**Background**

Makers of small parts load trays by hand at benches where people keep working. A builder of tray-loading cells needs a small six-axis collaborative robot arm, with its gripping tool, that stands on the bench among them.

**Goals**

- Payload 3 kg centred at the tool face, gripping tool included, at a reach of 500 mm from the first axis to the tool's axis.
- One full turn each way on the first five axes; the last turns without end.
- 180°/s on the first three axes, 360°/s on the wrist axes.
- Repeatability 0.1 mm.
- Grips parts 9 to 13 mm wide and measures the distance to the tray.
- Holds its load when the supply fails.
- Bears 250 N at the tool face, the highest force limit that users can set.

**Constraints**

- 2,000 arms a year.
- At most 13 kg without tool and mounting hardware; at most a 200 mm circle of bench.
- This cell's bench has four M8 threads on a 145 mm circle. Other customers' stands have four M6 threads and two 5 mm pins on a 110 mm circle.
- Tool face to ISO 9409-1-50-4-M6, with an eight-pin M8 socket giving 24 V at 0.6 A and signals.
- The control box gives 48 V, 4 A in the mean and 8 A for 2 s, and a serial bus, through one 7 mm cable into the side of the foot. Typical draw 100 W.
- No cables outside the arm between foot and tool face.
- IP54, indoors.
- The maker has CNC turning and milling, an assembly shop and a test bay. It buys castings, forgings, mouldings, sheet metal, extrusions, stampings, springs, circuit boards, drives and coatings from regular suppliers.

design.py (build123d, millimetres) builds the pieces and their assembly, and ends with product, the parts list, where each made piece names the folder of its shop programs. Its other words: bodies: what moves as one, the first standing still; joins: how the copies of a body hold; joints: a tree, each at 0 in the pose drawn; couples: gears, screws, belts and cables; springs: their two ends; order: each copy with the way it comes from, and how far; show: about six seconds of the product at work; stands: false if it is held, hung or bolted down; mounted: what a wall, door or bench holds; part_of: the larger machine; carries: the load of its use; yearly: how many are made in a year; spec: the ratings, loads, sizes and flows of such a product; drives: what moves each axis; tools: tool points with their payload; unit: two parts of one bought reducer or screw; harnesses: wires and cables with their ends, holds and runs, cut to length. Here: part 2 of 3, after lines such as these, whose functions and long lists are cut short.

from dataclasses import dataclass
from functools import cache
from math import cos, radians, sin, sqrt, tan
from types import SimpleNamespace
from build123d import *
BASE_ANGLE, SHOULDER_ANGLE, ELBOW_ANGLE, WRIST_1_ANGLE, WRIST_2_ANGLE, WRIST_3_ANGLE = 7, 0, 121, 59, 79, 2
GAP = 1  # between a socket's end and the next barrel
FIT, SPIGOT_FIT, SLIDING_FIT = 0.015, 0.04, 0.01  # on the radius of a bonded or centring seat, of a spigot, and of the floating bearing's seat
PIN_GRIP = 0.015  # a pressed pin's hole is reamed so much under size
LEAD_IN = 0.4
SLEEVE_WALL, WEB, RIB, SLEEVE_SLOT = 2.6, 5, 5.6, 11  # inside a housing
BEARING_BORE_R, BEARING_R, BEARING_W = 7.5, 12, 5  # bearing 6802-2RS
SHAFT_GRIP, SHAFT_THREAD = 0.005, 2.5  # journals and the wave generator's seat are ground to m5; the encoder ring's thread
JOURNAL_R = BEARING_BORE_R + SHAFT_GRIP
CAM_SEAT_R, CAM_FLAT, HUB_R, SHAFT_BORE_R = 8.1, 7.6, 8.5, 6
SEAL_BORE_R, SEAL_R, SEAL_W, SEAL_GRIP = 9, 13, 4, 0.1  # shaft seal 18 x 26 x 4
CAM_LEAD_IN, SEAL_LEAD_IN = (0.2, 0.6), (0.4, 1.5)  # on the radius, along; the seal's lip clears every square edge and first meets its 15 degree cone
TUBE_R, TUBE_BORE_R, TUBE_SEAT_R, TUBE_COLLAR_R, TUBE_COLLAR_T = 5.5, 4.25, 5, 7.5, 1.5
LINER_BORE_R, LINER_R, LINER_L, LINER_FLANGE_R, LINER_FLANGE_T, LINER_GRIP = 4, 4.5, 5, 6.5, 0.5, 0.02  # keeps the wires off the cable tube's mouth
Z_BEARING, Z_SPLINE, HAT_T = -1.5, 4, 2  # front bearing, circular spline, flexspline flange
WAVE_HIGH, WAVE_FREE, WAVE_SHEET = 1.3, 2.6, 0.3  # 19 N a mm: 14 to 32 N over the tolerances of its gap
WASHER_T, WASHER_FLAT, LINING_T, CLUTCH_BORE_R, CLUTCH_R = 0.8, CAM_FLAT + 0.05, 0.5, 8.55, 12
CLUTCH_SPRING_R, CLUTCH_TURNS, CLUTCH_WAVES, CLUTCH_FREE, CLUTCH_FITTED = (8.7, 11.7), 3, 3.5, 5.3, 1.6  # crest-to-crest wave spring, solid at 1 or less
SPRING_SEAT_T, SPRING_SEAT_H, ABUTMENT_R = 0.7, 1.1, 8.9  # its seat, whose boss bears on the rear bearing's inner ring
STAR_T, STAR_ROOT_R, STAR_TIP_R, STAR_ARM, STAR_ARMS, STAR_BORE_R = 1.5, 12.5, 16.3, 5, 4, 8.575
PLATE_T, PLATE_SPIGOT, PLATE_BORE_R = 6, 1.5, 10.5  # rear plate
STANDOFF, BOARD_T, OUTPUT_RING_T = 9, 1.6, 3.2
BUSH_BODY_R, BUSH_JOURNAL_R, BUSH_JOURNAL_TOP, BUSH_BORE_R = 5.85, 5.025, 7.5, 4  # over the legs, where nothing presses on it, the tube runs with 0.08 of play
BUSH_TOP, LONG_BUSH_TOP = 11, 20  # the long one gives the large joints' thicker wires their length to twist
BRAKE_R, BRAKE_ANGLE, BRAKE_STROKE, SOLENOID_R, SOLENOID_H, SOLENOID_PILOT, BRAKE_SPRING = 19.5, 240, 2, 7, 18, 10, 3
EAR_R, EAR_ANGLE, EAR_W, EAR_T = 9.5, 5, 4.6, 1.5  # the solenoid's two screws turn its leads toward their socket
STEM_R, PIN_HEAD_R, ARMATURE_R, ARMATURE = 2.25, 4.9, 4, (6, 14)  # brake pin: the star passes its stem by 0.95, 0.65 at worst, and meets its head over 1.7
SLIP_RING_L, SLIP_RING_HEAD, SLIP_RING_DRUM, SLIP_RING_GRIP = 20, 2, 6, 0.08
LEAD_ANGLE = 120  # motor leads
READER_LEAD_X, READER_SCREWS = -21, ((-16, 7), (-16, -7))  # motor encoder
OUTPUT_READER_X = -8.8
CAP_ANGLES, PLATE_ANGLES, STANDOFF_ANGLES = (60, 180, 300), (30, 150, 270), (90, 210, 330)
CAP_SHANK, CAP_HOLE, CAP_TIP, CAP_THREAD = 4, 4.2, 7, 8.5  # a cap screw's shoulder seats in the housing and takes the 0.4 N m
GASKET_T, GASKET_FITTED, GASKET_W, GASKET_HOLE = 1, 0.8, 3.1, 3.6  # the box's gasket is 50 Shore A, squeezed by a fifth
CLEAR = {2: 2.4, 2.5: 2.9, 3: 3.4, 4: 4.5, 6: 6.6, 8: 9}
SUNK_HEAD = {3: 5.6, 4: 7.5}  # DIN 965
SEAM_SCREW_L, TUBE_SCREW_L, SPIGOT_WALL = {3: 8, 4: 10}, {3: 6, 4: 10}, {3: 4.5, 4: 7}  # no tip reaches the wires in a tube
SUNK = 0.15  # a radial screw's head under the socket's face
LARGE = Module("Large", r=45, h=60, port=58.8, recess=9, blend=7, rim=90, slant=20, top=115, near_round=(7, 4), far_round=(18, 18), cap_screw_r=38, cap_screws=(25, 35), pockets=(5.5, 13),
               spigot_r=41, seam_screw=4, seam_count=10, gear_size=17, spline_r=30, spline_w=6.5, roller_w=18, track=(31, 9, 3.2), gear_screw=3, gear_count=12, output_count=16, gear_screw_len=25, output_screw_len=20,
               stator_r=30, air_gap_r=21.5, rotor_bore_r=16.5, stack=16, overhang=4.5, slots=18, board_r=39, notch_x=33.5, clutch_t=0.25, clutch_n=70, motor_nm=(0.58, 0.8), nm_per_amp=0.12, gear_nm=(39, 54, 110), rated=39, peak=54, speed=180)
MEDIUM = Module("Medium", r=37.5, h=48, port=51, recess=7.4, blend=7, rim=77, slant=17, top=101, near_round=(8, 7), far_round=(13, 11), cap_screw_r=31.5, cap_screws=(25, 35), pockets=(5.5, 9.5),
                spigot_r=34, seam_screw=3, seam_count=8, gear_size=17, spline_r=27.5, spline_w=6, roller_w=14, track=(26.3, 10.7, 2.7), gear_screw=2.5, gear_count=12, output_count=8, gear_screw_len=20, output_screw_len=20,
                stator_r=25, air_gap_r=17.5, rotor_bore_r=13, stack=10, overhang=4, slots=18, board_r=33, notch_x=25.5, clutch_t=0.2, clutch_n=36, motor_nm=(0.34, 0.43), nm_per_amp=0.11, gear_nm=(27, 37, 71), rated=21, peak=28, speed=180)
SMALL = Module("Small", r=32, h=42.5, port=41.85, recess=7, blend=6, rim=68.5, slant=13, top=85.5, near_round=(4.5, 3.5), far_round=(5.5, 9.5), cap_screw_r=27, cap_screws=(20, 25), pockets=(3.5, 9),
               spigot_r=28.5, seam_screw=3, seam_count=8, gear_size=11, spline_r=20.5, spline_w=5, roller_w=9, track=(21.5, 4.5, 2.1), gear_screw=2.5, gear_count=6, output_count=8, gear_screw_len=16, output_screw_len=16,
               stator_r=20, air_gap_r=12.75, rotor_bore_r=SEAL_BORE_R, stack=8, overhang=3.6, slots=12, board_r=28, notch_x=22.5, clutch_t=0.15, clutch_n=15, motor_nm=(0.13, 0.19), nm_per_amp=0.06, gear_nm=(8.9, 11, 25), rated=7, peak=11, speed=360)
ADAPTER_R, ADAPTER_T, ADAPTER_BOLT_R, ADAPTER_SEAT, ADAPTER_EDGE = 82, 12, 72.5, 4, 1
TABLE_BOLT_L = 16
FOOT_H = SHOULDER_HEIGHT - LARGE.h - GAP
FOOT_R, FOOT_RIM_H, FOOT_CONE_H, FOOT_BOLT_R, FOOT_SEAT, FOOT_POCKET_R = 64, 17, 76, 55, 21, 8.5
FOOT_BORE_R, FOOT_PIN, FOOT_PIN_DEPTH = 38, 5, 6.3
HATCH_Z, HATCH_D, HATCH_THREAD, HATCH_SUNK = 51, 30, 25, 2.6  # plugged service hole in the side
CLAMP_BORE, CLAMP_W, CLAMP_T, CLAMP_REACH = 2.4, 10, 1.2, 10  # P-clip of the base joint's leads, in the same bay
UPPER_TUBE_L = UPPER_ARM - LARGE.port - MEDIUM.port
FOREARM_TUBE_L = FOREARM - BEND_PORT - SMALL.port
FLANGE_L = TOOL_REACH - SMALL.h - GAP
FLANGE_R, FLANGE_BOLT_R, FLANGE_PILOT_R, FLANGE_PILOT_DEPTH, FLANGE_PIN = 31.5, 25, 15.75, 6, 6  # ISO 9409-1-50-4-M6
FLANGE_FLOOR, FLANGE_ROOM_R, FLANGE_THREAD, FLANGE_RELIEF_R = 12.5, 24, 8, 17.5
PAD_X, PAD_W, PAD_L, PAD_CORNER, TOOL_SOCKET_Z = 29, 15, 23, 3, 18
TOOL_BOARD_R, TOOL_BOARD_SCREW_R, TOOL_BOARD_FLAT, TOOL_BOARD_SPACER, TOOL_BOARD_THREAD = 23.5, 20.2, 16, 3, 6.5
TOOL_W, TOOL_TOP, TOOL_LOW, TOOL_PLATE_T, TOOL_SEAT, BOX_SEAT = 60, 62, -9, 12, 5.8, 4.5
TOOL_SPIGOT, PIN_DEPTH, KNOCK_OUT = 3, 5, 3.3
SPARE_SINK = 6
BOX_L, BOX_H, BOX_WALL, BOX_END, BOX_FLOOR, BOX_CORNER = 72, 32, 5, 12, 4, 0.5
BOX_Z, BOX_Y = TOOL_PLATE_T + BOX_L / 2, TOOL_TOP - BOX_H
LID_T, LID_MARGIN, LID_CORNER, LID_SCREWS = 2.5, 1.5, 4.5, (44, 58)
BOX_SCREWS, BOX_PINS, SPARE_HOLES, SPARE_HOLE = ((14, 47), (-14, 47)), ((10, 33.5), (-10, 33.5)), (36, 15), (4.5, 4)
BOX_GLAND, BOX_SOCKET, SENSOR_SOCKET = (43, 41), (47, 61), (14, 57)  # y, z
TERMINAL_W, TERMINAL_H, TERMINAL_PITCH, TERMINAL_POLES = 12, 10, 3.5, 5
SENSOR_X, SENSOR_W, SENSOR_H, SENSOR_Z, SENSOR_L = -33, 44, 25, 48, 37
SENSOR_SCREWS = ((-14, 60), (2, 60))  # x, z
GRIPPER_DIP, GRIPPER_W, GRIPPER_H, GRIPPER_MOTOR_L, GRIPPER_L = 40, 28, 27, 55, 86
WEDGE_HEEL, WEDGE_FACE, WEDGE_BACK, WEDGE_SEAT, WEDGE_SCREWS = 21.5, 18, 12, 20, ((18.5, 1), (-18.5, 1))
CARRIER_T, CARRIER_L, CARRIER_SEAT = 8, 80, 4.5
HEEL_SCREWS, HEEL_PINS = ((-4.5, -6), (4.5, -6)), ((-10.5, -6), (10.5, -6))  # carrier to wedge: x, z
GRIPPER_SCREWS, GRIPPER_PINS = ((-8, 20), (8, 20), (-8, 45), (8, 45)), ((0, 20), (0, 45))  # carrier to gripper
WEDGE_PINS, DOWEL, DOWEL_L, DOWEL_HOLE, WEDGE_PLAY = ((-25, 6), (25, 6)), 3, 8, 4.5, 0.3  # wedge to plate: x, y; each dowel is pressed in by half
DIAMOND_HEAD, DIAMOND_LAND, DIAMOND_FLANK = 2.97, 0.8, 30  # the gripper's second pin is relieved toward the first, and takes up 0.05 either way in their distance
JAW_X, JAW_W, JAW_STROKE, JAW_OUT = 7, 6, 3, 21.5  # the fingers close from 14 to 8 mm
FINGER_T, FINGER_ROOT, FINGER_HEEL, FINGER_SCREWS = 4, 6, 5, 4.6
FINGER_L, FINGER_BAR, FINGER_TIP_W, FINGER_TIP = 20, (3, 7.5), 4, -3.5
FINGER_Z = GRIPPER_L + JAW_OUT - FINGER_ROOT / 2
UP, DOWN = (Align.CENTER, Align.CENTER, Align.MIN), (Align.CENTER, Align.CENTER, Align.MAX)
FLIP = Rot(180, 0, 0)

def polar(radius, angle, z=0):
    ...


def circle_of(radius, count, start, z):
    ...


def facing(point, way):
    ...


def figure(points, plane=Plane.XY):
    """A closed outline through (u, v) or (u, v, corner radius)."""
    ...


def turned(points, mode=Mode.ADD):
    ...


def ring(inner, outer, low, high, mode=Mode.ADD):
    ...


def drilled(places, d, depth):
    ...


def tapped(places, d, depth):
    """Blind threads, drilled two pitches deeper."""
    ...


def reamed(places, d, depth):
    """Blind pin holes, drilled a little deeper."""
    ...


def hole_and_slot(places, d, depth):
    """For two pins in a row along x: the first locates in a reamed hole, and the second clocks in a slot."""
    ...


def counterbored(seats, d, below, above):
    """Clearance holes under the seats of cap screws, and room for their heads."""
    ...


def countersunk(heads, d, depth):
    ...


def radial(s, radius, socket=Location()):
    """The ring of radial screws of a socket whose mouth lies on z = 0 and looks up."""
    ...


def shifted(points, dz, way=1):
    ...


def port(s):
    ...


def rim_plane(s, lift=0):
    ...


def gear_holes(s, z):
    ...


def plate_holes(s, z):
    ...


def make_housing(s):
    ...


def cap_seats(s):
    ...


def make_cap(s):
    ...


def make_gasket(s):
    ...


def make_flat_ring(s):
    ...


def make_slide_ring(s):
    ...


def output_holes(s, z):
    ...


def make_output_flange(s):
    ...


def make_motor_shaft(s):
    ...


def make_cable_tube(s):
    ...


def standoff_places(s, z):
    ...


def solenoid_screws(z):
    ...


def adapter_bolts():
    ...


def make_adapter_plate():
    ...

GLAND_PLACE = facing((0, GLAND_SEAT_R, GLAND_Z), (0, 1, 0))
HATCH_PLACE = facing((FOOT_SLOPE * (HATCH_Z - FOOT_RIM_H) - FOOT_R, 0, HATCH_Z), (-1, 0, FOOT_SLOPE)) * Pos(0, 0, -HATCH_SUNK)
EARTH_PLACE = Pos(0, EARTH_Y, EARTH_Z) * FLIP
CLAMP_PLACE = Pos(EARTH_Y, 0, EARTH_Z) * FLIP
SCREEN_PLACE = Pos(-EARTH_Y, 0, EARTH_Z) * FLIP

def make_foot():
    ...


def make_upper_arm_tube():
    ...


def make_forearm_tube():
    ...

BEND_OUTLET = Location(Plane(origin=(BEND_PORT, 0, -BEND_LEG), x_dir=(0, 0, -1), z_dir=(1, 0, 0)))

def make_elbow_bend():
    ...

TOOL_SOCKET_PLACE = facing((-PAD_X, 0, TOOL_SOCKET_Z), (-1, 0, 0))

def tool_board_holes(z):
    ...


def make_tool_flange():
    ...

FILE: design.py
def make_tool_board():
    with BuildPart() as board:
        Cylinder(TOOL_BOARD_R, BOARD_T, align=UP)
        split(bisect_by=Plane.YZ.offset(-TOOL_BOARD_FLAT))
        drilled(tool_board_holes(BOARD_T), 2.7, BOARD_T)
    return board.part


# ================================================================ tool
DIP = radians(GRIPPER_DIP)
WEDGE_TIP = (TOOL_LOW + WEDGE_FACE * cos(DIP), WEDGE_HEEL + WEDGE_FACE * sin(DIP))  # y, z
CARRIER_PLACE = Pos(0, *WEDGE_TIP) * Rot(GRIPPER_DIP, 0, 0)
GRIPPER_PLACE = CARRIER_PLACE * Pos(0, -GRIPPER_H / 2, 0)
ON_TOP = Rot(-90, 0, 0)


def on_side(y, z, side=-1, x=TOOL_W / 2):
    """On the tool's near or far side, with x toward the arm."""
    return Location(Plane(origin=(side * x, y, z), x_dir=(0, 0, -1), z_dir=(side, 0, 0)))


def tool_plate_outline():
    half = TOOL_W / 2
    return [(half, TOOL_TOP), (-half, TOOL_TOP), (-half, TOOL_LOW), (-24, -25.5, 6), (24, -25.5, 6), (half, TOOL_LOW)]  # narrower below


def make_tool_plate():
    r = FLANGE_PILOT_R - FIT
    with BuildPart() as plate:
        extrude(figure(tool_plate_outline()), amount=TOOL_PLATE_T, dir=(0, 0, 1))
        counterbored(circle_of(FLANGE_BOLT_R, 4, 45, TOOL_SEAT), 6, TOOL_SEAT, TOOL_PLATE_T)
        counterbored([Pos(x, y, BOX_SEAT) * FLIP for x, y in BOX_SCREWS], 4, TOOL_PLATE_T, 5)
        turned([(0, 0), (r, 0), (r, LEAD_IN - TOOL_SPIGOT), (r - LEAD_IN, -TOOL_SPIGOT), (0, -TOOL_SPIGOT)])  # spigot and pin of ISO 9409-1-50-4-M6
        reamed([Pos(-FLANGE_BOLT_R, 0, 0) * FLIP], FLANGE_PIN - PIN_GRIP, PIN_DEPTH)
        drilled([Pos(x, y, TOOL_PLATE_T) for x, y in WEDGE_SCREWS], 4, TOOL_PLATE_T)
        reamed([Pos(x, y, TOOL_PLATE_T) for x, y in BOX_PINS], 4, PIN_DEPTH)
        drilled([Pos(x, y, TOOL_PLATE_T) for x, y in BOX_PINS], KNOCK_OUT, TOOL_PLATE_T)
        reamed([Pos(x, y, TOOL_PLATE_T) for x, y in WEDGE_PINS], DOWEL - PIN_GRIP, DOWEL_L / 2)
        with Locations(*[on_side(y, TOOL_PLATE_T / 2) for y in SPARE_HOLES]):
            CounterSinkHole(SPARE_HOLE[0] / 2, SPARE_SINK / 2, SPARE_HOLE[1], 90)
    return plate.part


def lid_screws():
    return [Pos(x * LID_SCREWS[0] / 2, y * LID_SCREWS[1] / 2, LID_T) for x in (-1, 1) for y in (-1, 1)]


LID_PLACE = Pos(0, TOOL_TOP - LID_T, BOX_Z) * ON_TOP
LID_RECESS = LID_T + GASKET_FITTED
LID_SEAT = LID_PLACE * Pos(0, 0, -GASKET_FITTED)
LID_THREADS = [LID_PLACE * screw * Pos(0, 0, -LID_RECESS) for screw in lid_screws()]
TERMINAL_PLACE = Pos(0, BOX_Y + BOX_FLOOR, BOX_GLAND[1]) * ON_TOP
BOX_PORTS = [on_side(*BOX_GLAND), on_side(*BOX_GLAND, side=1), on_side(*BOX_SOCKET)]


def sensor_screws(y):
    return [Pos(x, y, z) * ON_TOP for x, z in SENSOR_SCREWS]


def box_rooms():
    """The lid's recess, and the room under it."""
    with BuildSketch(Plane(LID_SEAT)) as recess:
        RectangleRounded(TOOL_W - 2 * LID_MARGIN, BOX_L - 2 * LID_MARGIN, LID_CORNER)
    with BuildSketch(Plane(LID_SEAT)) as room:
        RectangleRounded(TOOL_W - 2 * BOX_WALL, BOX_L - 2 * BOX_END, 5.5)
    return recess.sketch, room.sketch


def box_outline():
    with BuildSketch(Plane(Pos(0, BOX_Y, BOX_Z) * ON_TOP)) as outline:
        RectangleRounded(TOOL_W, BOX_L, BOX_CORNER)
    return outline.sketch


def make_junction_box():
    recess, room = box_rooms()
    with BuildPart() as box:
        extrude(box_outline(), amount=BOX_H)
        extrude(recess, amount=LID_RECESS, mode=Mode.SUBTRACT)
        extrude(room, amount=LID_RECESS + BOX_FLOOR - BOX_H, mode=Mode.SUBTRACT)
        tapped(LID_THREADS, 3, 6.5)
        tapped([Pos(x, y, TOOL_PLATE_T) * FLIP for x, y in BOX_SCREWS], 4, 7.6)
        hole_and_slot([Pos(x, y, TOOL_PLATE_T) * FLIP for x, y in BOX_PINS], 4, 6)
        drilled(BOX_PORTS, 8, BOX_WALL + 0.5)
        drilled(sensor_screws(BOX_Y + BOX_FLOOR), CLEAR[3], BOX_FLOOR)
    return box.part


def lid_outline():
    with BuildSketch() as outline:
        RectangleRounded(TOOL_W - 2 * LID_MARGIN - 0.6, BOX_L - 2 * LID_MARGIN - 0.6, LID_CORNER)
    return outline.sketch


def make_box_lid():
    with BuildPart() as lid:
        extrude(lid_outline(), amount=LID_T)
        countersunk(lid_screws(), 3, LID_T)
    return lid.part


def make_lid_gasket():
    with BuildPart() as gasket:
        extrude(lid_outline(), amount=GASKET_T)
        extrude(LID_SEAT.inverse() * box_rooms()[1], amount=GASKET_T, mode=Mode.SUBTRACT)
        drilled(lid_screws(), GASKET_HOLE, LID_T)
    return gasket.part


def wedge_outline():
    y, z = WEDGE_TIP
    top = y + WEDGE_BACK * sin(DIP)
    return [(TOOL_LOW, TOOL_PLATE_T), (TOOL_LOW, WEDGE_HEEL), (y, z), (top, z - WEDGE_BACK * cos(DIP)), (top, TOOL_PLATE_T)]


def on_carrier(y, holes):
    return [Pos(x, y, z) * ON_TOP for x, z in holes]


def make_gripper_wedge():
    with BuildPart() as wedge:
        extrude(figure(wedge_outline(), Plane.YZ), amount=TOOL_W / 2, both=True)
        counterbored([Pos(x, y, WEDGE_SEAT) for x, y in WEDGE_SCREWS], 4, WEDGE_SEAT, WEDGE_FACE)
        tapped([CARRIER_PLACE * screw for screw in on_carrier(0, HEEL_SCREWS)], 3, 6.5)
        hole_and_slot([CARRIER_PLACE * pin for pin in on_carrier(0, HEEL_PINS)], DOWEL, DOWEL_HOLE)
        hole_and_slot([Pos(x, y, TOOL_PLATE_T) * FLIP for x, y in WEDGE_PINS], DOWEL, DOWEL_HOLE)
    return wedge.part


def make_gripper_carrier():
    with BuildPart() as carrier:
        with Locations((0, 0, -WEDGE_BACK)):
            Box(GRIPPER_W, CARRIER_T, WEDGE_BACK + CARRIER_L, align=(Align.CENTER, Align.MIN, Align.MIN))
        counterbored(on_carrier(CARRIER_SEAT, HEEL_SCREWS + GRIPPER_SCREWS), 3, CARRIER_SEAT, CARRIER_T)
        reamed([pin * FLIP for pin in on_carrier(0, HEEL_PINS + GRIPPER_PINS)], DOWEL - PIN_GRIP, DOWEL_L / 2)
    return carrier.part


def finger_outline():
    """A root square to the gripper's axis, a level bar, and a tip that points down."""
    half, (under, top) = FINGER_ROOT / 2, FINGER_BAR
    heel = lambda a: (a * cos(DIP) - FINGER_HEEL * sin(DIP), -a * sin(DIP) - FINGER_HEEL * cos(DIP))
    flank = lambda a, v: (a / cos(DIP) + v * tan(DIP), v)
    inside = FINGER_L - FINGER_TIP_W
    return [heel(-half), heel(half), (*flank(half, under), 2), (inside, under, 2), (inside, FINGER_TIP), (FINGER_L, FINGER_TIP), (FINGER_L, top), flank(-half, top)]


def finger_holes():
    return [Pos(polar(side * FINGER_SCREWS / 2, 90 - GRIPPER_DIP, FINGER_T)) for side in (-1, 1)]


def make_finger():
    with BuildPart() as finger:
        extrude(figure(finger_outline()), amount=FINGER_T, dir=(0, 0, 1))
        drilled(finger_holes(), CLEAR[2], FINGER_T)
    return finger.part


# ================================================================ bought units inside a module
def make_stator(s):
    inner, outer = s.air_gap_r + 1.3, s.stator_r - 1.8
    with BuildPart() as stator:
        ring(s.air_gap_r, s.stator_r - FIT, 0, s.stack)
        for z, way in ((0, -1), (s.stack, 1)):  # end windings
            turned([(inner, z), (outer, z), (outer, z + way * s.overhang, 1.2), (inner, z + way * s.overhang, 1.2)])
            with Locations((0, 0, z + way * s.overhang)):
                with PolarLocations((inner + outer) / 2, s.slots, 180 / s.slots):
                    Box(outer - inner + 1, 0.8, 1.5 * s.overhang, mode=Mode.SUBTRACT)
        with Locations(Rot(0, 0, LEAD_ANGLE) * Pos(outer - 2, 0, s.stack + 0.4)):  # the leads' outlet lies in the sleeve's slot
            Box(s.lead_r + 3.5 - outer, SLEEVE_SLOT - 5, s.overhang - 0.8, align=(Align.MIN, Align.CENTER, Align.MIN))
    return stator.part


def make_rotor(s):
    with BuildPart() as rotor:
        ring(s.rotor_bore_r, s.air_gap_r - 0.5, -2, s.stack + 2)
        with Locations((0, 0, s.stack / 2)):
            with PolarLocations(s.air_gap_r - 0.5, s.slots + 2):
                Box(4, 0.5, s.stack + 4, mode=Mode.SUBTRACT)  # between the magnets
    return rotor.part


def make_flexspline(s):
    r, low, skin = s.pitch_r - 0.05, Z_SPLINE + 0.3, s.z_hat + 0.8
    with BuildPart() as hat:
        turned([(r, low), (r, skin, 0.8), (s.gear_bolt_r - 3, skin), (s.gear_bolt_r - 3, s.z_hat), (s.bore_r - FIT, s.z_hat), (s.bore_r - FIT, s.z_seat - 0.3), (s.bore_r - 0.3, s.z_seat), (s.gear_bolt_r - 3, s.z_seat),
                (s.gear_bolt_r - 3, skin + 0.5), (r - 0.5, skin + 0.5, 1.3), (r - 0.5, low)])
        drilled(gear_holes(s, s.z_hat), CLEAR[s.gear_screw], HAT_T)
    return hat.part


def make_circular_spline(s):
    r = s.spline_r - FIT
    with BuildPart() as spline:
        turned([(s.pitch_r + 0.05, Z_SPLINE), (r - 0.4, Z_SPLINE), (r, Z_SPLINE + 0.4), (r, s.z_roller), (s.pitch_r + 0.05, s.z_roller)])
        drilled(output_holes(s, Z_SPLINE), CLEAR[s.gear_screw], s.spline_w)
    return spline.part


def make_wave_generator(s):
    r, low = s.pitch_r - 0.6, Z_BEARING + BEARING_W
    with BuildPart() as cam:
        ring(0, r, Z_SPLINE + 0.5, s.z_roller)
        ring(0, HUB_R + 0.9, low, s.z_roller + 1)
        for z in (Z_SPLINE + 0.5, s.z_roller - 1):  # between the races of its thin bearing
            ring(r - 2.6, r - 0.9, z, z + 1, Mode.SUBTRACT)
        with BuildSketch(Plane.XY.offset(low)):
            Circle(CAM_SEAT_R)
            with Locations((CAM_FLAT + FIT, 0)):
                Rectangle(2, 10, align=(Align.MIN, Align.CENTER), mode=Mode.SUBTRACT)
        extrude(amount=s.z_roller, mode=Mode.SUBTRACT)
        chamfer(cam.faces().sort_by(Axis.Z)[-1].inner_wires()[0].edges(), CAM_LEAD_IN[0])
    return cam.part


def roller_parting(s, play):
    """The line between the two rings, from the front. Where the bolts of both leave the rollers no room, it steps in behind the inner ring's threads."""
    (p, z, k), lip = s.track, s.spline_r + 1
    step_in = [(lip + play, 7.2 + play), (p + play, 7.2 + play)] * (p < lip)
    vee = k + play / 6
    return shifted([*step_in, (p + play, z - vee + play), (p + vee, z), (p + play, z + vee - play)], s.z_roller)


def make_roller_outer_ring(s):
    r, low, parting = s.bore_r - FIT, s.z_roller, roller_parting(s, 0.3)
    with BuildPart() as outer:
        turned([(parting[0][0], low), (r, low), (r, low + 1.3), (s.bore_r - 0.8, low + 1.3), (s.bore_r - 0.8, low + 2.7), (r, low + 2.7), (r, s.z_hat - LEAD_IN), (r - LEAD_IN, s.z_hat),
                (parting[-1][0], s.z_hat), *parting[::-1]])
        drilled(gear_holes(s, low), CLEAR[s.gear_screw], s.roller_w)
    return outer.part


def make_roller_inner_ring(s):
    low, parting = s.z_roller, roller_parting(s, 0)
    with BuildPart() as inner:
        turned([(s.pitch_r + 1, low), (s.spline_r, low), (s.spline_r, low - 1), (parting[0][0], low - 1), *parting, (parting[-1][0], s.z_hat - 0.2), (s.pitch_r + 1, s.z_hat - 0.2)])
        drilled(output_holes(s, low), s.gear_screw, 6.5)
    return inner.part


def make_o_ring(radius, thick):
    with BuildPart() as cord:
        Torus(radius, thick / 2)
    return cord.part


def make_shaft_seal():
    with BuildPart() as seal:
        turned([(SEAL_R + SEAL_GRIP, 0), (SEAL_R + SEAL_GRIP, SEAL_W), (SEAL_BORE_R + 0.8, SEAL_W), (SEAL_BORE_R - 0.15, 1), (SEAL_BORE_R + 0.9, 0.5), (SEAL_BORE_R + 1.7, SEAL_W - 1.2),
                (SEAL_R - 1.1, SEAL_W - 1.2), (SEAL_R - 1.1, 0)])
    return seal.part


def make_plain_ring(inner, outer, high):
    with BuildPart() as plain:
        ring(inner, outer, 0, high)
    return plain.part


def make_bearing_outer_ring():
    with BuildPart() as outer:
        turned([(9, 3.3), (8.6, 2.5), (9, 1.7), (9, 0.3), (10.6, 0.3), (10.6, 0), (BEARING_R, 0, 0.3), (BEARING_R, BEARING_W, 0.3), (10.6, BEARING_W), (10.6, BEARING_W - 0.3), (9, BEARING_W - 0.3)])
    return outer.part


def make_bearing_inner_ring():
    with BuildPart() as inner:
        turned([(BEARING_BORE_R, 0, 0.3), (8.95, 0), (8.95, 1.7), (8.55, 2.5), (8.95, 3.3), (8.95, BEARING_W), (BEARING_BORE_R, BEARING_W, 0.3)])
    return inner.part


def make_wave_spring():
    """As fitted, its crests 0.2 into the bearing."""
    inner, outer, sheet = 10.25, 11.8, WAVE_SHEET
    wave, turns = (WAVE_HIGH + 0.2 - sheet) / 2, range(0, 360, 10)
    rims = [Edge.make_spline([polar(r, a, wave + wave * cos(radians(3 * a))) for a in turns], periodic=True) for r in (inner, outer)]
    with BuildPart() as spring:
        extrude(Face.make_surface_from_curves(*rims), amount=sheet, dir=(0, 0, 1))
    return spring.part


def make_clutch_spring(s):
    """One waved strip, wound so that each turn's crests carry the next; as fitted, 0.2 into its seat."""
    rise, count = (CLUTCH_FITTED + 0.2) / CLUTCH_TURNS, round(2 * CLUTCH_WAVES) + 1
    levels = [k // count * rise + k % 2 * (rise - s.clutch_t - 0.02) for k in range(CLUTCH_TURNS * count)]
    line = [(k + j / 4, a + (b - a) * (1 - cos(radians(45 * j))) / 2) for k, (a, b) in enumerate(zip(levels, levels[1:])) for j in range(4)]
    rims = [Edge.make_spline([polar(r, 180 * k / CLUTCH_WAVES, z) for k, z in line], parameters=[k for k, _ in line]) for r in CLUTCH_SPRING_R]
    with BuildPart() as spring:
        extrude(Face.make_surface_from_curves(*rims), amount=s.clutch_t, dir=(0, 0, 1))
    return spring.part


def make_tube_liner():
    r = LINER_R + LINER_GRIP
    with BuildPart() as liner:
        turned([(LINER_BORE_R, -LINER_FLANGE_T, 0.8), (LINER_FLANGE_R, -LINER_FLANGE_T), (LINER_FLANGE_R, 0), (r, 0), (r, LINER_L - 0.5), (r - 0.2, LINER_L), (LINER_BORE_R, LINER_L)])
    return liner.part


def make_brake_solenoid():
    guide, room, pilot, nose, (low, high) = STEM_R + 0.05, ARMATURE_R + 0.1, SOLENOID_PILOT / 2 - FIT, PLATE_SPIGOT - PLATE_T, ARMATURE
    with BuildPart() as solenoid:
        with BuildSketch():
            SlotCenterToCenter(2 * EAR_R, EAR_W, rotation=EAR_ANGLE)
            Circle(guide, mode=Mode.SUBTRACT)
        extrude(amount=EAR_T)
        drilled(circle_of(EAR_R, 2, EAR_ANGLE, EAR_T), CLEAR[2], EAR_T)
        turned([(guide, nose), (pilot - LEAD_IN, nose), (pilot, nose + LEAD_IN), (pilot, 0), (SOLENOID_R, 0), (SOLENOID_R, SOLENOID_H, 0.5), (guide, SOLENOID_H),
                (guide, high + BRAKE_STROKE), (room, high + BRAKE_STROKE), (room, low), (guide, low)])
    return solenoid.part


def make_brake_pin():
    """The spring lifts it between the arms; the button frees it by hand."""
    button, head, (low, high) = SOLENOID_H + BRAKE_SPRING, SMALL.z_star - SMALL.z_deck - 0.5, ARMATURE
    with BuildPart() as pin:
        turned([(0, head - STAR_T), (PIN_HEAD_R, head - STAR_T), (PIN_HEAD_R, head), (STEM_R, head), (STEM_R, low), (ARMATURE_R, low), (ARMATURE_R, high), (STEM_R, high),
                (STEM_R, button), (3.5, button), (3.5, button + 1), (0, button + 1)])
    return pin.part


def make_motor_encoder_ring():
    """Screwed on the shaft with a pin spanner: its hub centres on the journal and locks the rear bearing."""
    with BuildPart() as track:
        turned([(JOURNAL_R + FIT, -1), (ABUTMENT_R, -1), (ABUTMENT_R, 0.6), (11, 0.6), (11, 3), (BEARING_BORE_R, 3), (BEARING_BORE_R, 3.5 - SHAFT_THREAD), (JOURNAL_R + FIT, 3.5 - SHAFT_THREAD)])
        drilled(circle_of(9.2, 2, 90, 3), 1.5, 1.5)
    return track.part


RING_SCREW = facing((10, 0, OUTPUT_RING_T / 2), (1, 0, 0))


def make_output_encoder_ring():
    with BuildPart() as track:
        ring(TUBE_SEAT_R, 10, 0, OUTPUT_RING_T)
        drilled([RING_SCREW], 2, 6)
    return track.part


def make_motor_encoder_reader():
    with BuildPart() as reader:
        with Locations((-11.4, 0, 0)):
            Box(11, 9, 4, align=(Align.MAX, Align.CENTER, Align.MIN))
        with BuildSketch():
            with Locations((READER_SCREWS[0][0], 0)):
                SlotCenterToCenter(2 * READER_SCREWS[0][1], 5, rotation=90)
        extrude(amount=1.5)
        drilled([Pos(x, y, 1.5) for x, y in READER_SCREWS], 2.2, 1.5)
    return reader.part


def make_output_encoder_reader():
    with BuildPart() as reader:
        Box(4, 7, 1.5, align=DOWN)
    return reader.part

def make_slip_ring_stator():
    """Pushed into the guide bush from above; the flats of its head lie between the posts."""
    r = BUSH_BORE_R + SLIP_RING_GRIP
    with BuildPart() as capsule:
        turned([(0, -SLIP_RING_L), (r - 0.15, -SLIP_RING_L), (r - 0.15, -4.3), (r, -3.3), (r, 0), (5.5, 0), (5.5, SLIP_RING_HEAD), (0, SLIP_RING_HEAD)])
        ring(0, 2.05, -SLIP_RING_L, -8, Mode.SUBTRACT)
        with GridLocations(0, 2 * BUSH_BORE_R + 2.1, 1, 2):
            Box(12, 2, SLIP_RING_HEAD, align=UP, mode=Mode.SUBTRACT)
    return capsule.part


def make_slip_ring_rotor():
    """It floats in the cable tube, which turns it through an O-ring."""
    end, groove = -SLIP_RING_L - SLIP_RING_DRUM, -SLIP_RING_L - SLIP_RING_DRUM / 2
    with BuildPart() as drum:
        turned([(0, end), (3.8, end), (3.8, -SLIP_RING_L - 0.1), (2, -SLIP_RING_L - 0.1), (2, -8.1), (0, -8.1)])
        ring(3, 4, groove - 1, groove + 1, Mode.SUBTRACT)
    return drum.part


def make_standoff():
    with BuildPart() as standoff:
        with BuildSketch():
            RegularPolygon(2.5, 6, major_radius=False)
        extrude(amount=STANDOFF)
        Cylinder(1.25, 4, align=DOWN)
        drilled([Pos(0, 0, STANDOFF)], 2.5, 5.5)
    return standoff.part


# ================================================================ screws, pins, sockets and the tool's bought units
def key_socket(z, across, depth):
    with BuildSketch(Plane.XY.offset(z), mode=Mode.PRIVATE) as key:
        RegularPolygon(across / 2, 6, major_radius=False)
    extrude(key.sketch, amount=-depth, mode=Mode.SUBTRACT)


def shank(d, length):
    return [(0, -length), (0.38 * d, -length), (d / 2, 0.12 * d - length)]


def make_socket_screw(d, length):
    """ISO 4762"""
    head, key = {2: (3.8, 1.5), 2.5: (4.5, 2), 3: (5.5, 2.5), 4: (7, 3), 6: (10, 5), 8: (13, 6)}[d]
    with BuildPart() as screw:
        turned([*shank(d, length), (d / 2, 0), (head / 2, 0), (head / 2, 0.9 * d), (head / 2 - 0.1 * d, d), (0, d)])
        key_socket(d, key, 0.55 * d)
    return screw.part


def make_cap_screw(length):
    """M3 with a pan head and a long shoulder"""
    with BuildPart() as screw:
        turned([*shank(3, length), (1.5, CAP_TIP - length), (CAP_SHANK / 2, CAP_TIP - length), (CAP_SHANK / 2, 0), (2.8, 0), (2.8, 2.4, 1.3), (0, 2.4)])
        key_socket(2.4, 2.4, 1.2)  # six-lobed
    return screw.part


def make_button_screw():
    """ISO 7380, M4 x 8"""
    with BuildPart() as screw:
        turned([*shank(4, 8), (2, 0), (3.8, 0), (3.8, 0.3), (2.6, 1.9, 3), (1.55, 2.2), (0, 2.2)])
        key_socket(2.2, 2.5, 1.3)
    return screw.part


def make_set_screw():
    """ISO 4026, M2 x 4"""
    with BuildPart() as screw:
        turned([*shank(2, 4), (1, 0), (0, 0)])
        key_socket(0, 0.9, 1.5)
    return screw.part


def make_sunk_screw(d, length):
    """DIN 965"""
    with BuildPart() as screw:
        turned([*shank(d, length), (d / 2, (d - SUNK_HEAD[d]) / 2), (SUNK_HEAD[d] / 2, 0), (0, 0)])
        key_socket(0, 0.75 * d, 0.35 * d)  # six-lobed
    return screw.part


def make_dowel(d, length):
    with BuildPart() as pin:
        Cylinder(d / 2, length, align=UP)
        chamfer(pin.edges().filter_by(GeomType.CIRCLE), 0.1 * d)
    return pin.part


def make_diamond_pin():
    r, lean = DIAMOND_HEAD / 2, tan(radians(DIAMOND_FLANK))
    tip = sqrt(r ** 2 - (DIAMOND_LAND / 2) ** 2) + DIAMOND_LAND / 2 / lean
    with BuildSketch() as relief:
        Circle(DOWEL)
        Polygon((tip, 0), (0, tip * lean), (-tip, 0), (0, -tip * lean), mode=Mode.SUBTRACT)
    with BuildPart() as pin:
        turned([(0, 0), (r - LEAD_IN, 0), (r, LEAD_IN), (r, DOWEL_L / 2), (DOWEL / 2, DOWEL_L / 2), (DOWEL / 2, DOWEL_L - LEAD_IN), (DOWEL / 2 - LEAD_IN, DOWEL_L), (0, DOWEL_L)])
        extrude(relief.sketch, amount=DOWEL_L / 2, mode=Mode.SUBTRACT)
    return pin.part


def make_gland(thread, across, high, cable, stud):
    with BuildPart() as gland:
        turned([(0, -stud), (thread / 2, -stud), (thread / 2, 0.4 * high), (0.47 * across, 0.4 * high), (0.47 * across, high, 0.15 * across), (0, high)])
        for z, tall in ((0, 0.2 * high), (0.35 * high, 0.4 * high)):
            with BuildSketch(Plane.XY.offset(z)):
                RegularPolygon(across / 2, 6, major_radius=False)
            extrude(amount=tall)
        Hole(cable / 2)
    return gland.part


def make_blanking_plug():
    with BuildPart() as plug:
        turned([(0, -1), (9.5, -1), (9.5, -6), (HATCH_THREAD / 2, -6), (HATCH_THREAD / 2, 0), (HATCH_D / 2, 0), (HATCH_D / 2, 3.2, 1), (0, 3.2)])
    return plug.part


def make_cable_clamp():
    """A P-clip, drawn shut; its screw stands on the origin"""
    r = CLAMP_BORE / 2 + CLAMP_T
    with BuildPart() as clamp:
        with BuildSketch(Plane.XZ):
            with Locations((CLAMP_REACH, 0)):
                Rectangle(CLAMP_REACH + 4.5, 2 * CLAMP_T, align=(Align.MAX, Align.MIN))
            with Locations((CLAMP_REACH, 2 * CLAMP_T - r)):
                Circle(r)
                Circle(CLAMP_BORE / 2, mode=Mode.SUBTRACT)
        extrude(amount=CLAMP_W / 2, both=True)
        drilled([Pos(0, 0, 2 * CLAMP_T)], CLEAR[4], 2 * CLAMP_T)
    return clamp.part


def make_m8_socket():
    with BuildPart() as socket:
        turned([(0, -5), (4, -5), (4, 0), (5, 0), (5, 1.5), (4, 1.5), (4, 7), (0, 7)])
    return socket.part


def make_plug_nut(thread, length):
    with BuildPart() as nut:
        turned([(thread / 2, 0), (0.6 * thread, 0), (0.6 * thread, length), (0, length), (0, 5), (thread / 2, 5)])
        with Locations((0, 0, length / 2)):
            with PolarLocations(0.6 * thread, 16):
                Box(0.5, 0.6, 0.6 * length, mode=Mode.SUBTRACT)
    return nut.part


def make_angled_plug(radius, high, tail, cable):
    """The moulded body: up from its nut, round the corner and along +x."""
    with BuildPart() as plug:
        with BuildLine(Plane.XZ) as way:
            FilletPolyline((0, 0), (0, high), (0.65 * tail, high), radius=radius + 0.3)
        with BuildSketch():
            Circle(radius)
        sweep(path=way.line)
        with Locations(Location((0.65 * tail, 0, high), (0, 90, 0))):
            Cone(radius, cable / 2 + 1.4, 0.35 * tail, align=UP)
        with BuildSketch(*[Plane.YZ.offset(share * tail) for share in (0.79, 0.86, 0.93)]):  # ribs of the bend relief
            with Locations((0, high)):
                Circle(radius + 1)
                Circle(cable / 2 + 0.9, mode=Mode.SUBTRACT)
        extrude(amount=0.03 * tail, mode=Mode.SUBTRACT)
        with Locations((0.55 * tail, 0, high)):  # and of the grip
            with GridLocations(0.07 * tail, 2 * radius, 3, 2):
                Box(0.03 * tail, 1, 2 * radius, mode=Mode.SUBTRACT)
    return plug.part


TOOL_CABLE = 4.6
M8_PLUG, M12_PLUG = (4.8, 10, 24, TOOL_CABLE), (7, 12, 31, TOOL_CABLE)  # radius, height, tail, cable


def make_terminal_block():
    """Three entries to each pole"""
    with BuildPart() as block:
        Box(TERMINAL_W, (TERMINAL_POLES + 1) * TERMINAL_PITCH, TERMINAL_H, align=UP)
        entries = [Pos(0, 0, TERMINAL_H), *[facing((side * TERMINAL_W / 2, 0, TERMINAL_H - 3), (side, 0, 0)) for side in (-1, 1)]]
        with GridLocations(0, TERMINAL_PITCH, 1, TERMINAL_POLES):
            drilled(entries, 2, 1.5)
    return block.part


def make_sensor():
    with BuildPart() as sensor:
        with Locations((SENSOR_X, BOX_Y, SENSOR_Z)):
            Box(SENSOR_W, SENSOR_H, SENSOR_L, align=(Align.MIN, Align.MAX, Align.MIN))
        chamfer(sensor.edges(), 1)
        drilled(sensor_screws(BOX_Y), 3, 6)
        with Locations((SENSOR_X + SENSOR_W / 2, BOX_Y - SENSOR_H / 2, SENSOR_Z + SENSOR_L)):  # window
            Box(SENSOR_W - 10, SENSOR_H - 9, 1.5, mode=Mode.SUBTRACT)
        with Locations(*[(x, BOX_Y - SENSOR_H / 2, SENSOR_Z + SENSOR_L - 3) for x in (SENSOR_X, SENSOR_X + SENSOR_W)]):  # slits for its catches
            Box(2, 10, 1.5, mode=Mode.SUBTRACT)
    return sensor.part


def make_sensor_socket():
    with BuildPart() as socket:
        turned([(0, 0), (7.5, 0), (7.5, 4, 1), (6, 4), (6, 9.5), (0, 9.5)])
    return socket.part


def make_gripper_motor():
    with BuildPart() as motor:
        with Locations((0, 0, GRIPPER_MOTOR_L)):
            Box(GRIPPER_W, GRIPPER_H, GRIPPER_MOTOR_L - WEDGE_PLAY, align=DOWN)
        chamfer(motor.edges().filter_by(Axis.Z), 1.2)
        with Locations(*[(side * GRIPPER_W / 2, y, 0) for side in (-1, 1) for y in (-1, 6)]):  # grooves for limit sensors
            Box(5, 3.2, GRIPPER_MOTOR_L, align=UP, mode=Mode.SUBTRACT)
        with Locations(*[(side * GRIPPER_W / 2, GRIPPER_H / 2, 0) for side in (-1, 1)]):  # relieved edges
            Box(4, 7, GRIPPER_MOTOR_L - 13, align=UP, mode=Mode.SUBTRACT)
        drilled(on_carrier(GRIPPER_H / 2, GRIPPER_SCREWS), 3, 6.5)
        drilled(on_carrier(GRIPPER_H / 2, GRIPPER_PINS), DOWEL, DOWEL_HOLE)
    return motor.part


def jaw_slide(length, play):
    with Locations((0, 0, GRIPPER_L - 5)):
        Box(length, 14 + play, 3 + play)
        Box(length, 10 + play, 5 + JAW_OUT, align=UP)


def make_gripper_head():
    with BuildPart() as head:
        with Locations((0, 0, GRIPPER_MOTOR_L)):
            Box(GRIPPER_W, GRIPPER_H, GRIPPER_L - GRIPPER_MOTOR_L, align=UP)
        chamfer(head.edges().filter_by(Axis.Z), 1.2)
        with BuildPart(mode=Mode.SUBTRACT):
            with GridLocations(2 * JAW_X - JAW_STROKE, 0, 2, 1):
                jaw_slide(JAW_W + JAW_STROKE, 0.1)
        for side in (-1, 1):
            with Locations((side * GRIPPER_W / 2, 0, GRIPPER_L - 15)):  # windows on the jaws' guide
                with GridLocations(0, 3.6, 1, 3):
                    Box(4, 2.4, 14, mode=Mode.SUBTRACT)
                Box(1.6, 11, 16, mode=Mode.SUBTRACT)
            with BuildSketch(Plane((side * GRIPPER_W / 2, 5, GRIPPER_L - 3.5), z_dir=(side, 0, 0))):  # head of the guide's screw
                Circle(2.4)
                Circle(1.9, mode=Mode.SUBTRACT)
                RegularPolygon(0.75, 6, major_radius=False)
            extrude(amount=-1.2, mode=Mode.SUBTRACT)
    return head.part


JAW_THREADS = [facing((0, side * FINGER_SCREWS / 2, FINGER_Z), (1, 0, 0)) for side in (-1, 1)]


def make_gripper_jaw():
    with BuildPart() as jaw:
        jaw_slide(JAW_W, 0)
        with Locations((0, 0, FINGER_Z)):  # the finger's root lies against this rebate's shoulder
            Box(JAW_W, GRIPPER_H, FINGER_ROOT, align=(Align.MIN, Align.CENTER, Align.CENTER), mode=Mode.SUBTRACT)
        drilled(JAW_THREADS, 2, JAW_W / 2)
    return jaw.part


# ================================================================ where everything stands
ADAPTER_AT = Pos(0, 0, TABLE_BOLT_L - ADAPTER_SEAT) * Rot(0, 0, BASE_ANGLE)  # the table's top; the bolts reach into it
FOOT_AT = ADAPTER_AT * Pos(0, 0, ADAPTER_T)
LIFT = Pos(0, 0, GAP)
FOOT_SOCKET = FOOT_AT * Pos(0, 0, FOOT_H)
BASE_AT = FOOT_SOCKET * LIFT * Rot(0, 0, -90 - BASE_ANGLE)
SHOULDER_AT = BASE_AT * port(LARGE) * LIFT * Rot(0, 0, -SHOULDER_ANGLE)
UPPER_TUBE_AT = SHOULDER_AT * port(LARGE)
ELBOW_AT = UPPER_TUBE_AT * Pos(0, 0, UPPER_TUBE_L) * FLIP * port(MEDIUM).inverse()
BEND_AT = ELBOW_AT * LIFT.inverse() * Rot(0, 0, 180 - ELBOW_ANGLE)
FOREARM_TUBE_AT = BEND_AT * BEND_OUTLET
WRIST_1_AT = FOREARM_TUBE_AT * Pos(0, 0, FOREARM_TUBE_L) * FLIP * port(SMALL).inverse()
WRIST_2_AT = WRIST_1_AT * LIFT.inverse() * Rot(0, 0, WRIST_1_ANGLE) * port(SMALL).inverse()
WRIST_3_AT = WRIST_2_AT * LIFT.inverse() * Rot(0, 0, WRIST_2_ANGLE) * port(SMALL).inverse()
FLANGE_SOCKET = WRIST_3_AT * LIFT.inverse() * Rot(0, 0, 90 + WRIST_3_ANGLE)
FLANGE_AT = FLANGE_SOCKET * Pos(0, 0, -FLANGE_L)
TOOL_AT = FLANGE_AT * FLIP
GRIPPER_AT = TOOL_AT * GRIPPER_PLACE

PLACES, BODIES, JOINS = {}, {"foot": []}, []


def spot(frame, *point):
    return [round(v, 4) for v in (frame * Pos(*point)).position] if point else spot(frame, 0, 0, 0)


def way(frame, x=0, y=0, z=1):
    return [round(v, 7) for v in (frame * Pos(x, y, z)).position - frame.position]


def put(piece, body, *places):
    """Sets copies of a piece on a body, and gives their names."""
    first = sum(name.rpartition("-")[0] == piece for name in PLACES) + 1
    names = [f"{piece}-{first + k}" for k in range(len(places))]
    PLACES.update(zip(names, places))
    BODIES.setdefault(body, []).extend(names)
    return names


def copies(piece, shape):
    return [place * shape for name, place in PLACES.items() if name.rpartition("-")[0] == piece]


def step(names, direction=None, travel=30):
    return {"put": names, "from": direction, "travel": travel} if direction else {"put": names}


def screwed(names, travel=30):
    """Steps for screws, each along its own axis; parallel ones go in together."""
    axes = {}
    for name in names:
        axes.setdefault(tuple(way(PLACES[name])), []).append(name)
    return [step(some, list(axis), travel) for axis, some in axes.items()]


def group(name, steps, direction, travel):
    return [{"group": name, "steps": steps}, step(["@" + name], direction, travel)]


def join(kind, *pairs):
    JOINS.extend([a, b[0], kind] for some, b in pairs for a in some)


def joint_module(name, s, at, socket, case, output):
    """Places one module: its housing on the body `case`, its output in a socket of the body `output`."""
    out, spin, size = socket * LIFT, f"{name} rotor", s.name
    on, off = lambda z: at * Pos(0, 0, z), lambda z: out * Pos(0, 0, z)
    up, down = way(at), way(at, z=-1)
    brake_at = at * Pos(polar(BRAKE_R, BRAKE_ANGLE, s.z_deck))

    housing, stator = put(f"{size} housing", case, at), put(f"{size} stator", case, on(s.z_stack))
    shaft, rotor = put(f"{size} motor shaft", spin, at), put(f"{size} rotor", spin, on(s.z_stack))
    rear = put("Bearing inner ring", spin, on(s.z_plate)) + put("Bearing outer ring", case, on(s.z_plate))
    front = put("Bearing inner ring", spin, on(Z_BEARING)) + put("Bearing outer ring", output, off(Z_BEARING))
    seal, flexspline, cam = put("Shaft seal", case, on(s.z_seat)), put(f"{size} flexspline", case, at), put(f"{size} wave generator", spin, at)
    spline, flange, tube = [put(f"{size} {piece}", output, out) for piece in ("circular spline", "output flange", "cable tube")]
    motor_ring, reader = put("Motor encoder ring", spin, on(s.z_deck)), put("Motor encoder reader", case, on(s.z_deck))
    output_ring, output_reader = put("Output encoder ring", output, on(s.z_ring)), put("Output encoder reader", case, at * Pos(OUTPUT_READER_X, 0, s.z_board))
    ring_screw = put("Ring set screw", output, on(s.z_ring) * RING_SCREW * Pos(0, 0, -1 - FIT))  # 0.03 N m and threadlocker spare the tube's wall; its key goes in through the port
    brake = put("Brake solenoid", case, brake_at) + put("Brake pin", f"{name} brake pin", brake_at) + put("Brake pin spring", case, brake_at * Pos(0, 0, SOLENOID_H))
    star = put("Brake star", f"{name} brake star", on(s.z_star) * Rot(0, 0, BRAKE_ANGLE + 180 / STAR_ARMS))
    linings = put("Brake lining", spin, on(s.z_star - LINING_T), on(s.z_star + STAR_T))
    plate, board = put(f"{size} rear plate", case, on(s.z_plate)), put(f"{size} drive board", case, on(s.z_board))
    bush, liner = put("Long guide bush" if s is LARGE else "Guide bush", case, on(s.z_board)), put("Tube liner", output, off(s.z_face))
    board_screws = put("Board screw", case, *[at * p for p in standoff_places(s, s.z_board + BOARD_T)])
    join("glue", (stator, housing), (rotor, shaft), (tube, flange))
    join("glue", (rear[1:], plate))  # removable retaining compound: the wave generator thrusts both ways, with up to 64 N
    join("press", ([rear[0], front[0], *cam], shaft), (seal, housing), (liner, tube))
    join("snap", (bush, board))
    join("solder", (output_reader, board))

    last = []
    if name == "wrist 3":  # the endless axis
        top = s.z_board + BUSH_TOP
        slip_ring = put("Slip ring rotor", output, off(top)) + put("Slip ring stator", case, on(top))
        driver = put("Slip ring O-ring", output, off(top - SLIP_RING_L - SLIP_RING_DRUM / 2))
        last = group("slip ring", [step(slip_ring), step(driver, down)], up, 60)
        join("press", (slip_ring[1:], bush), (driver, tube))

    steps = [
        step(housing), step(stator, up, 90),
        *group(f"{name} shaft", [
            step(shaft), step(rotor, down, 70),
            step(linings[:1], up), step(star, up), step(linings[1:], up), step(put("Brake washer", spin, on(s.z_washer)), up), step(put(f"{size} clutch spring", spin, on(s.z_spring)), up),
            step(put("Spring seat", spin, on(s.z_hub)), up), step(rear, up)], up, 120),
        step(plate, up, 50),
        *screwed(put("Screw M3x10", case, *[at * p for p in plate_holes(s, s.z_deck)])),
        step(seal, down, 45), step(flexspline, down, 45),
        *group(f"{name} output bearing", [
            step(put(f"{size} roller outer ring", case, at) + put(f"{size} roller inner ring", output, out)),
            step(put(f"{size} O-ring", case, on(s.z_roller + 2)), down)], down, 45),
        *screwed(put(f"Screw M{s.gear_screw}x{s.gear_screw_len}", case, *[at * p for p in gear_holes(s, s.z_roller)]), 45),
        step(cam, down), step(spline, down), step(front, down),
        *group(f"{name} output", [step(flange), step(tube, down, 110), step(liner, down), step(put("Bearing wave spring", output, off(Z_BEARING - WAVE_HIGH)), up, 110)], down, 110),
        *screwed(put(f"Screw M{s.gear_screw}x{s.output_screw_len}", output, *[out * p for p in output_holes(s, s.z_output_heads)])),
        step(put(f"{size} slide ring", output, socket), down),
        step(motor_ring, up, 50), step(reader, up, 50),
        *screwed(put("Screw M2x6", case, *[at * Pos(x, y, s.z_deck + 1.5) for x, y in READER_SCREWS])),
        step(output_ring, up, 50), *screwed(ring_screw, 10), step(brake, up, 60),
        *screwed(put("Screw M2x6", case, *[at * p for p in solenoid_screws(s.z_deck + EAR_T)])),
        *screwed(put("Standoff", case, *[at * p for p in standoff_places(s, s.z_deck)]), 50),
        *group(f"{name} board", [step(board), step(output_reader, down), step(bush, down)], up, 60), *screwed(board_screws), *last]
    return SimpleNamespace(name=name, s=s, at=at, case=case, output=output, steps=steps, housing=housing[0], stator=stator[0], rotor=rotor[0], gear=cam + (flexspline if s is LARGE else spline),
                           brake=brake, clutch=star + linings[1:], brake_at=brake_at, reader=reader[0], board=board[0], bush=bush[0], closed=board_screws[-1])


def seam(s, socket, body, lengths=SEAM_SCREW_L):
    """The radial screws of one connection, and the flat ring that is stretched over them."""
    screws = put(f"Sunk screw M{s.seam_screw}x{lengths[s.seam_screw]}", body, *radial(s, s.seat_r - SUNK, socket))
    return [*screwed(screws, 12), {"put": put(f"{s.name} flat ring", body, socket), "in_place": "opened"}]  # the ring is endless: it waits stretched on the barrel and is slid over


def capped(m):
    s, up = m.s, way(m.at)
    screws = [put(f"Cap screw M3x{s.cap_screws[angle == 180]}", m.case, m.at * seat)[0] for angle, seat in zip(CAP_ANGLES, cap_seats(s))]
    over = Pos(0, 0, BOARD_T) * FLIP if s is LARGE else Location()  # so supply and bus don't cross in the shoulder
    m.grommet = put("Wire grommet", m.case, m.at * Pos(s.notch_x, 0, s.z_board) * over)[0]
    join("press", ([m.grommet], [m.board]))
    return [step([m.grommet], up), step(put(f"{s.name} gasket", m.case, m.at * rim_plane(s).location), up), step(put(f"{s.name} cap", m.case, m.at), up, 45), *screwed(screws, 45)]


def plugged(socket_at, thread, turn):
    """An angled plug on a socket: its steps, its body's name and the frame in which its cable leaves along +x."""
    (_, high, tail, _), nut_at = M8_PLUG if thread == 8 else M12_PLUG, socket_at * Rot(0, 0, turn)
    body_at = nut_at * Pos(0, 0, thread)
    names = put(f"M{thread} plug", "tool", body_at) + put(f"M{thread} plug nut", "tool", nut_at)
    return SimpleNamespace(steps=screwed(names, 15), name=names[0], outlet=body_at * Pos(tail, 0, high))


BASE = joint_module("base", LARGE, BASE_AT, FOOT_SOCKET, "shoulder unit", "foot")
SHOULDER = joint_module("shoulder", LARGE, SHOULDER_AT, BASE_AT * port(LARGE), "upper arm", "shoulder unit")
ELBOW = joint_module("elbow", MEDIUM, ELBOW_AT, BEND_AT, "upper arm", "forearm")
WRIST_1 = joint_module("wrist 1", SMALL, WRIST_1_AT, WRIST_2_AT * port(SMALL), "forearm", "inner wrist")
WRIST_2 = joint_module("wrist 2", SMALL, WRIST_2_AT, WRIST_3_AT * port(SMALL), "inner wrist", "outer wrist")
WRIST_3 = joint_module("wrist 3", SMALL, WRIST_3_AT, FLANGE_SOCKET, "outer wrist", "tool")
MODULES = (BASE, SHOULDER, ELBOW, WRIST_1, WRIST_2, WRIST_3)


def foot_steps():
    """Foot and base joint are joined on the bench, and their plugs mated through the open underside; then they go on the plate."""
    foot = lambda piece, *places: put(piece, "foot", *[FOOT_AT * p for p in places])
    plate, pins = put("Adapter plate", "foot", ADAPTER_AT), foot("Foot pin", *circle_of(FOOT_BOLT_R, 2, 0, -FOOT_PIN_DEPTH))
    join("press", (pins, plate))
    built, set_down = group("foot", [
        step(foot("Foot", Location())), *screwed(foot("Base gland", GLAND_PLACE)), *screwed(foot("Blanking plug", HATCH_PLACE)),
        *screwed(foot("Earth washer", EARTH_PLACE, SCREEN_PLACE)), *screwed(foot("Screw M4x8", *[p * Pos(0, 0, 0.8) for p in (EARTH_PLACE, SCREEN_PLACE)])),
        *group("base", BASE.steps, way(BASE_AT), 30), *seam(LARGE, FOOT_SOCKET, "foot"),
        *screwed(foot("Cable clamp", CLAMP_PLACE)), *screwed(foot("Cable clamp screw", CLAMP_PLACE * Pos(0, 0, 2 * CLAMP_T)))], [0, 0, 1], 30)
    screws = foot("Screw M6x30", *circle_of(FOOT_BOLT_R, 4, 45, FOOT_SEAT))
    return [built, step(plate), *screwed(put("Table bolt", "foot", *[ADAPTER_AT * p for p in adapter_bolts()])), *screwed(pins), set_down,
            *[{"put": pair, "path": [[0, 0, 35], way(FOOT_AT, side, 0, 0)]} for pair, side in ((screws[::3], 60), (screws[1:3], -60))]]


def arm_steps():
    flange = [step(put("Tool flange", "tool", FLANGE_AT)), *screwed(put("Tool socket", "tool", FLANGE_AT * TOOL_SOCKET_PLACE)),
              *screwed(put("Board spacer", "tool", *[FLANGE_AT * p for p in tool_board_holes(FLANGE_FLOOR)])),
              step(put("Tool board", "tool", FLANGE_AT * Pos(0, 0, FLANGE_FLOOR + TOOL_BOARD_SPACER)), way(FLANGE_AT)),
              *screwed(put("Screw M2.5x10", "tool", *[FLANGE_AT * p for p in tool_board_holes(FLANGE_FLOOR + TOOL_BOARD_SPACER + BOARD_T)]), 40)]
    by_port = lambda m, lengths: [*group(m.name, m.steps, way(m.at, -1, 0, 0), 30), *seam(m.s, m.at * port(m.s), m.case, lengths)]
    return [*group("shoulder", SHOULDER.steps, way(SHOULDER_AT), 30), *seam(LARGE, BASE_AT * port(LARGE), "shoulder unit"),
            step(put("Upper arm tube", "upper arm", UPPER_TUBE_AT), way(UPPER_TUBE_AT)), *seam(LARGE, UPPER_TUBE_AT, "upper arm", TUBE_SCREW_L), *by_port(ELBOW, TUBE_SCREW_L),
            step(put("Elbow bend", "forearm", BEND_AT), way(BEND_AT, z=-1)), *seam(MEDIUM, BEND_AT, "forearm"),
            step(put("Forearm tube", "forearm", FOREARM_TUBE_AT), way(FOREARM_TUBE_AT)), *seam(SMALL, FOREARM_TUBE_AT, "forearm", TUBE_SCREW_L),
            *by_port(WRIST_1, TUBE_SCREW_L), *by_port(WRIST_2, SEAM_SCREW_L), *by_port(WRIST_3, SEAM_SCREW_L),
            *group("tool flange", flange, way(TOOL_AT), 30), *seam(SMALL, FLANGE_SOCKET, "tool"),
            *[s for m in MODULES for s in capped(m)]]


TOOL_PLUG = plugged(TOOL_AT * on_side(0, -TOOL_SOCKET_Z, x=PAD_X + 2), 8, 105)
GRIPPER_PLUG = plugged(TOOL_AT * BOX_PORTS[2] * Pos(0, 0, 2), 8, -30)
SENSOR_SOCKET_AT = TOOL_AT * on_side(*SENSOR_SOCKET, x=-SENSOR_X)
SENSOR_PLUG = plugged(SENSOR_SOCKET_AT * Pos(0, 0, 4.5), 12, -8)
JAWS = {"near jaw": -1, "far jaw": 1}


def tool_steps():
    tool = lambda piece, *places: put(piece, "tool", *[TOOL_AT * p for p in places or [Location()]])
    out, back, below = way(TOOL_AT), way(TOOL_AT, z=-1), way(GRIPPER_AT, 0, -1, 0)
    box, pins = tool("Junction box"), tool("Box pin", *[Pos(x, y, TOOL_PLATE_T - PIN_DEPTH) for x, y in BOX_PINS])
    block = tool("Terminal block", TERMINAL_PLACE)
    plate, pin = tool("Tool plate"), tool("Tool pin", Pos(-FLANGE_BOLT_R, 0, -PIN_DEPTH))
    carrier, wedge_pins = tool("Gripper carrier", CARRIER_PLACE), tool("Gripper pin", *[Pos(x, y, TOOL_PLATE_T - DOWEL_L / 2) for x, y in WEDGE_PINS])
    *plain, relieved = [CARRIER_PLACE * p for p in on_carrier(-DOWEL_L / 2, HEEL_PINS + GRIPPER_PINS)]
    carrier_pins = tool("Gripper pin", *plain) + tool("Diamond pin", relieved)
    join("press", (pin + wedge_pins, plate), (carrier_pins, carrier))
    join("glue", (block, box))
    gripper, fingers = tool("Gripper motor", GRIPPER_PLACE) + tool("Gripper head", GRIPPER_PLACE), []
    for jaw, side in JAWS.items():
        gripper += put("Gripper jaw", jaw, GRIPPER_AT * Rot(0, 0, 90 - 90 * side) * Pos(JAW_X, 0, 0))
        middle = GRIPPER_AT * Pos(side * (JAW_X + FINGER_T / 2), 0, FINGER_Z) * Rot(-GRIPPER_DIP, 0, 0) * Rot(0, -90, 0)
        screws = [middle * p * Pos(0, 0, -FINGER_T) * Rot(90 + 90 * side, 0, 0) * Pos(0, 0, FINGER_T / 2) for p in finger_holes()]
        fingers += [step(put("Finger", jaw, middle * Pos(0, 0, -FINGER_T / 2)), way(GRIPPER_AT, side, 0, 0)), *screwed(put("Screw M2x6", jaw, *screws))]
    return [*group("box", [step(box), step(pins, back), step(plate, back), step(pin, back), step(wedge_pins, out), *screwed(tool("Screw M4x14", *[Pos(x, y, BOX_SEAT) * FLIP for x, y in BOX_SCREWS])),
                           *screwed(tool("Box gland", *BOX_PORTS[:2]) + tool("Gripper socket", BOX_PORTS[2]) + block)], out, 30),
            *screwed(tool("Screw M6x12", *circle_of(FLANGE_BOLT_R, 4, 45, TOOL_SEAT))),
            *group("gripper", [step(carrier), step(carrier_pins, below), step(gripper, below), *fingers, step(tool("Gripper wedge"), below, 40),
                               *screwed(tool("Screw M3x10", *[CARRIER_PLACE * p for p in on_carrier(CARRIER_SEAT, HEEL_SCREWS + GRIPPER_SCREWS)]))], out, 90),
            *screwed(tool("Screw M4x16", *[Pos(x, y, WEDGE_SEAT) for x, y in WEDGE_SCREWS])),
            *GRIPPER_PLUG.steps, step(tool("Sensor") + put("Sensor socket", "tool", SENSOR_SOCKET_AT), out, 50),
            *screwed(tool("Sealing washer", *sensor_screws(BOX_Y + BOX_FLOOR)), 40), *screwed(tool("Screw M3x10", *sensor_screws(BOX_Y + BOX_FLOOR + GASKET_FITTED)), 40),
            *TOOL_PLUG.steps, *SENSOR_PLUG.steps,
            *screwed(tool("Lid gasket", LID_SEAT), 10), *screwed(tool("Box lid", LID_PLACE), 10), *screwed(tool("Sunk screw M3x8", *[LID_PLACE * p for p in lid_screws()]))]


ORDER = foot_steps() + arm_steps() + tool_steps()

if __name__ == "__main__":
    assembly = Compound(children=[
        *copies("Adapter plate", make_adapter_plate()),  # Adapter plate
        *copies("Foot", make_foot()),  # Foot
        *copies("Upper arm tube", make_upper_arm_tube()),  # Upper arm tube
        *copies("Elbow bend", make_elbow_bend()),  # Elbow bend
        *copies("Forearm tube", make_forearm_tube()),  # Forearm tube
        *copies("Tool flange", make_tool_flange()),  # Tool flange
        *copies("Tool board", make_tool_board()),  # Tool board
        *copies("Large housing", make_housing(LARGE)),  # Large housing
        *copies("Large cap", make_cap(LARGE)),  # Large cap
        *copies("Large gasket", make_gasket(LARGE)),  # Large gasket
        *copies("Large flat ring", make_flat_ring(LARGE)),  # Large flat ring
        *copies("Large slide ring", make_slide_ring(LARGE)),  # Large slide ring
        *copies("Large output flange", make_output_flange(LARGE)),  # Large output flange
        *copies("Large motor shaft", make_motor_shaft(LARGE)),  # Large motor shaft
        *copies("Large cable tube", make_cable_tube(LARGE)),  # Large cable tube
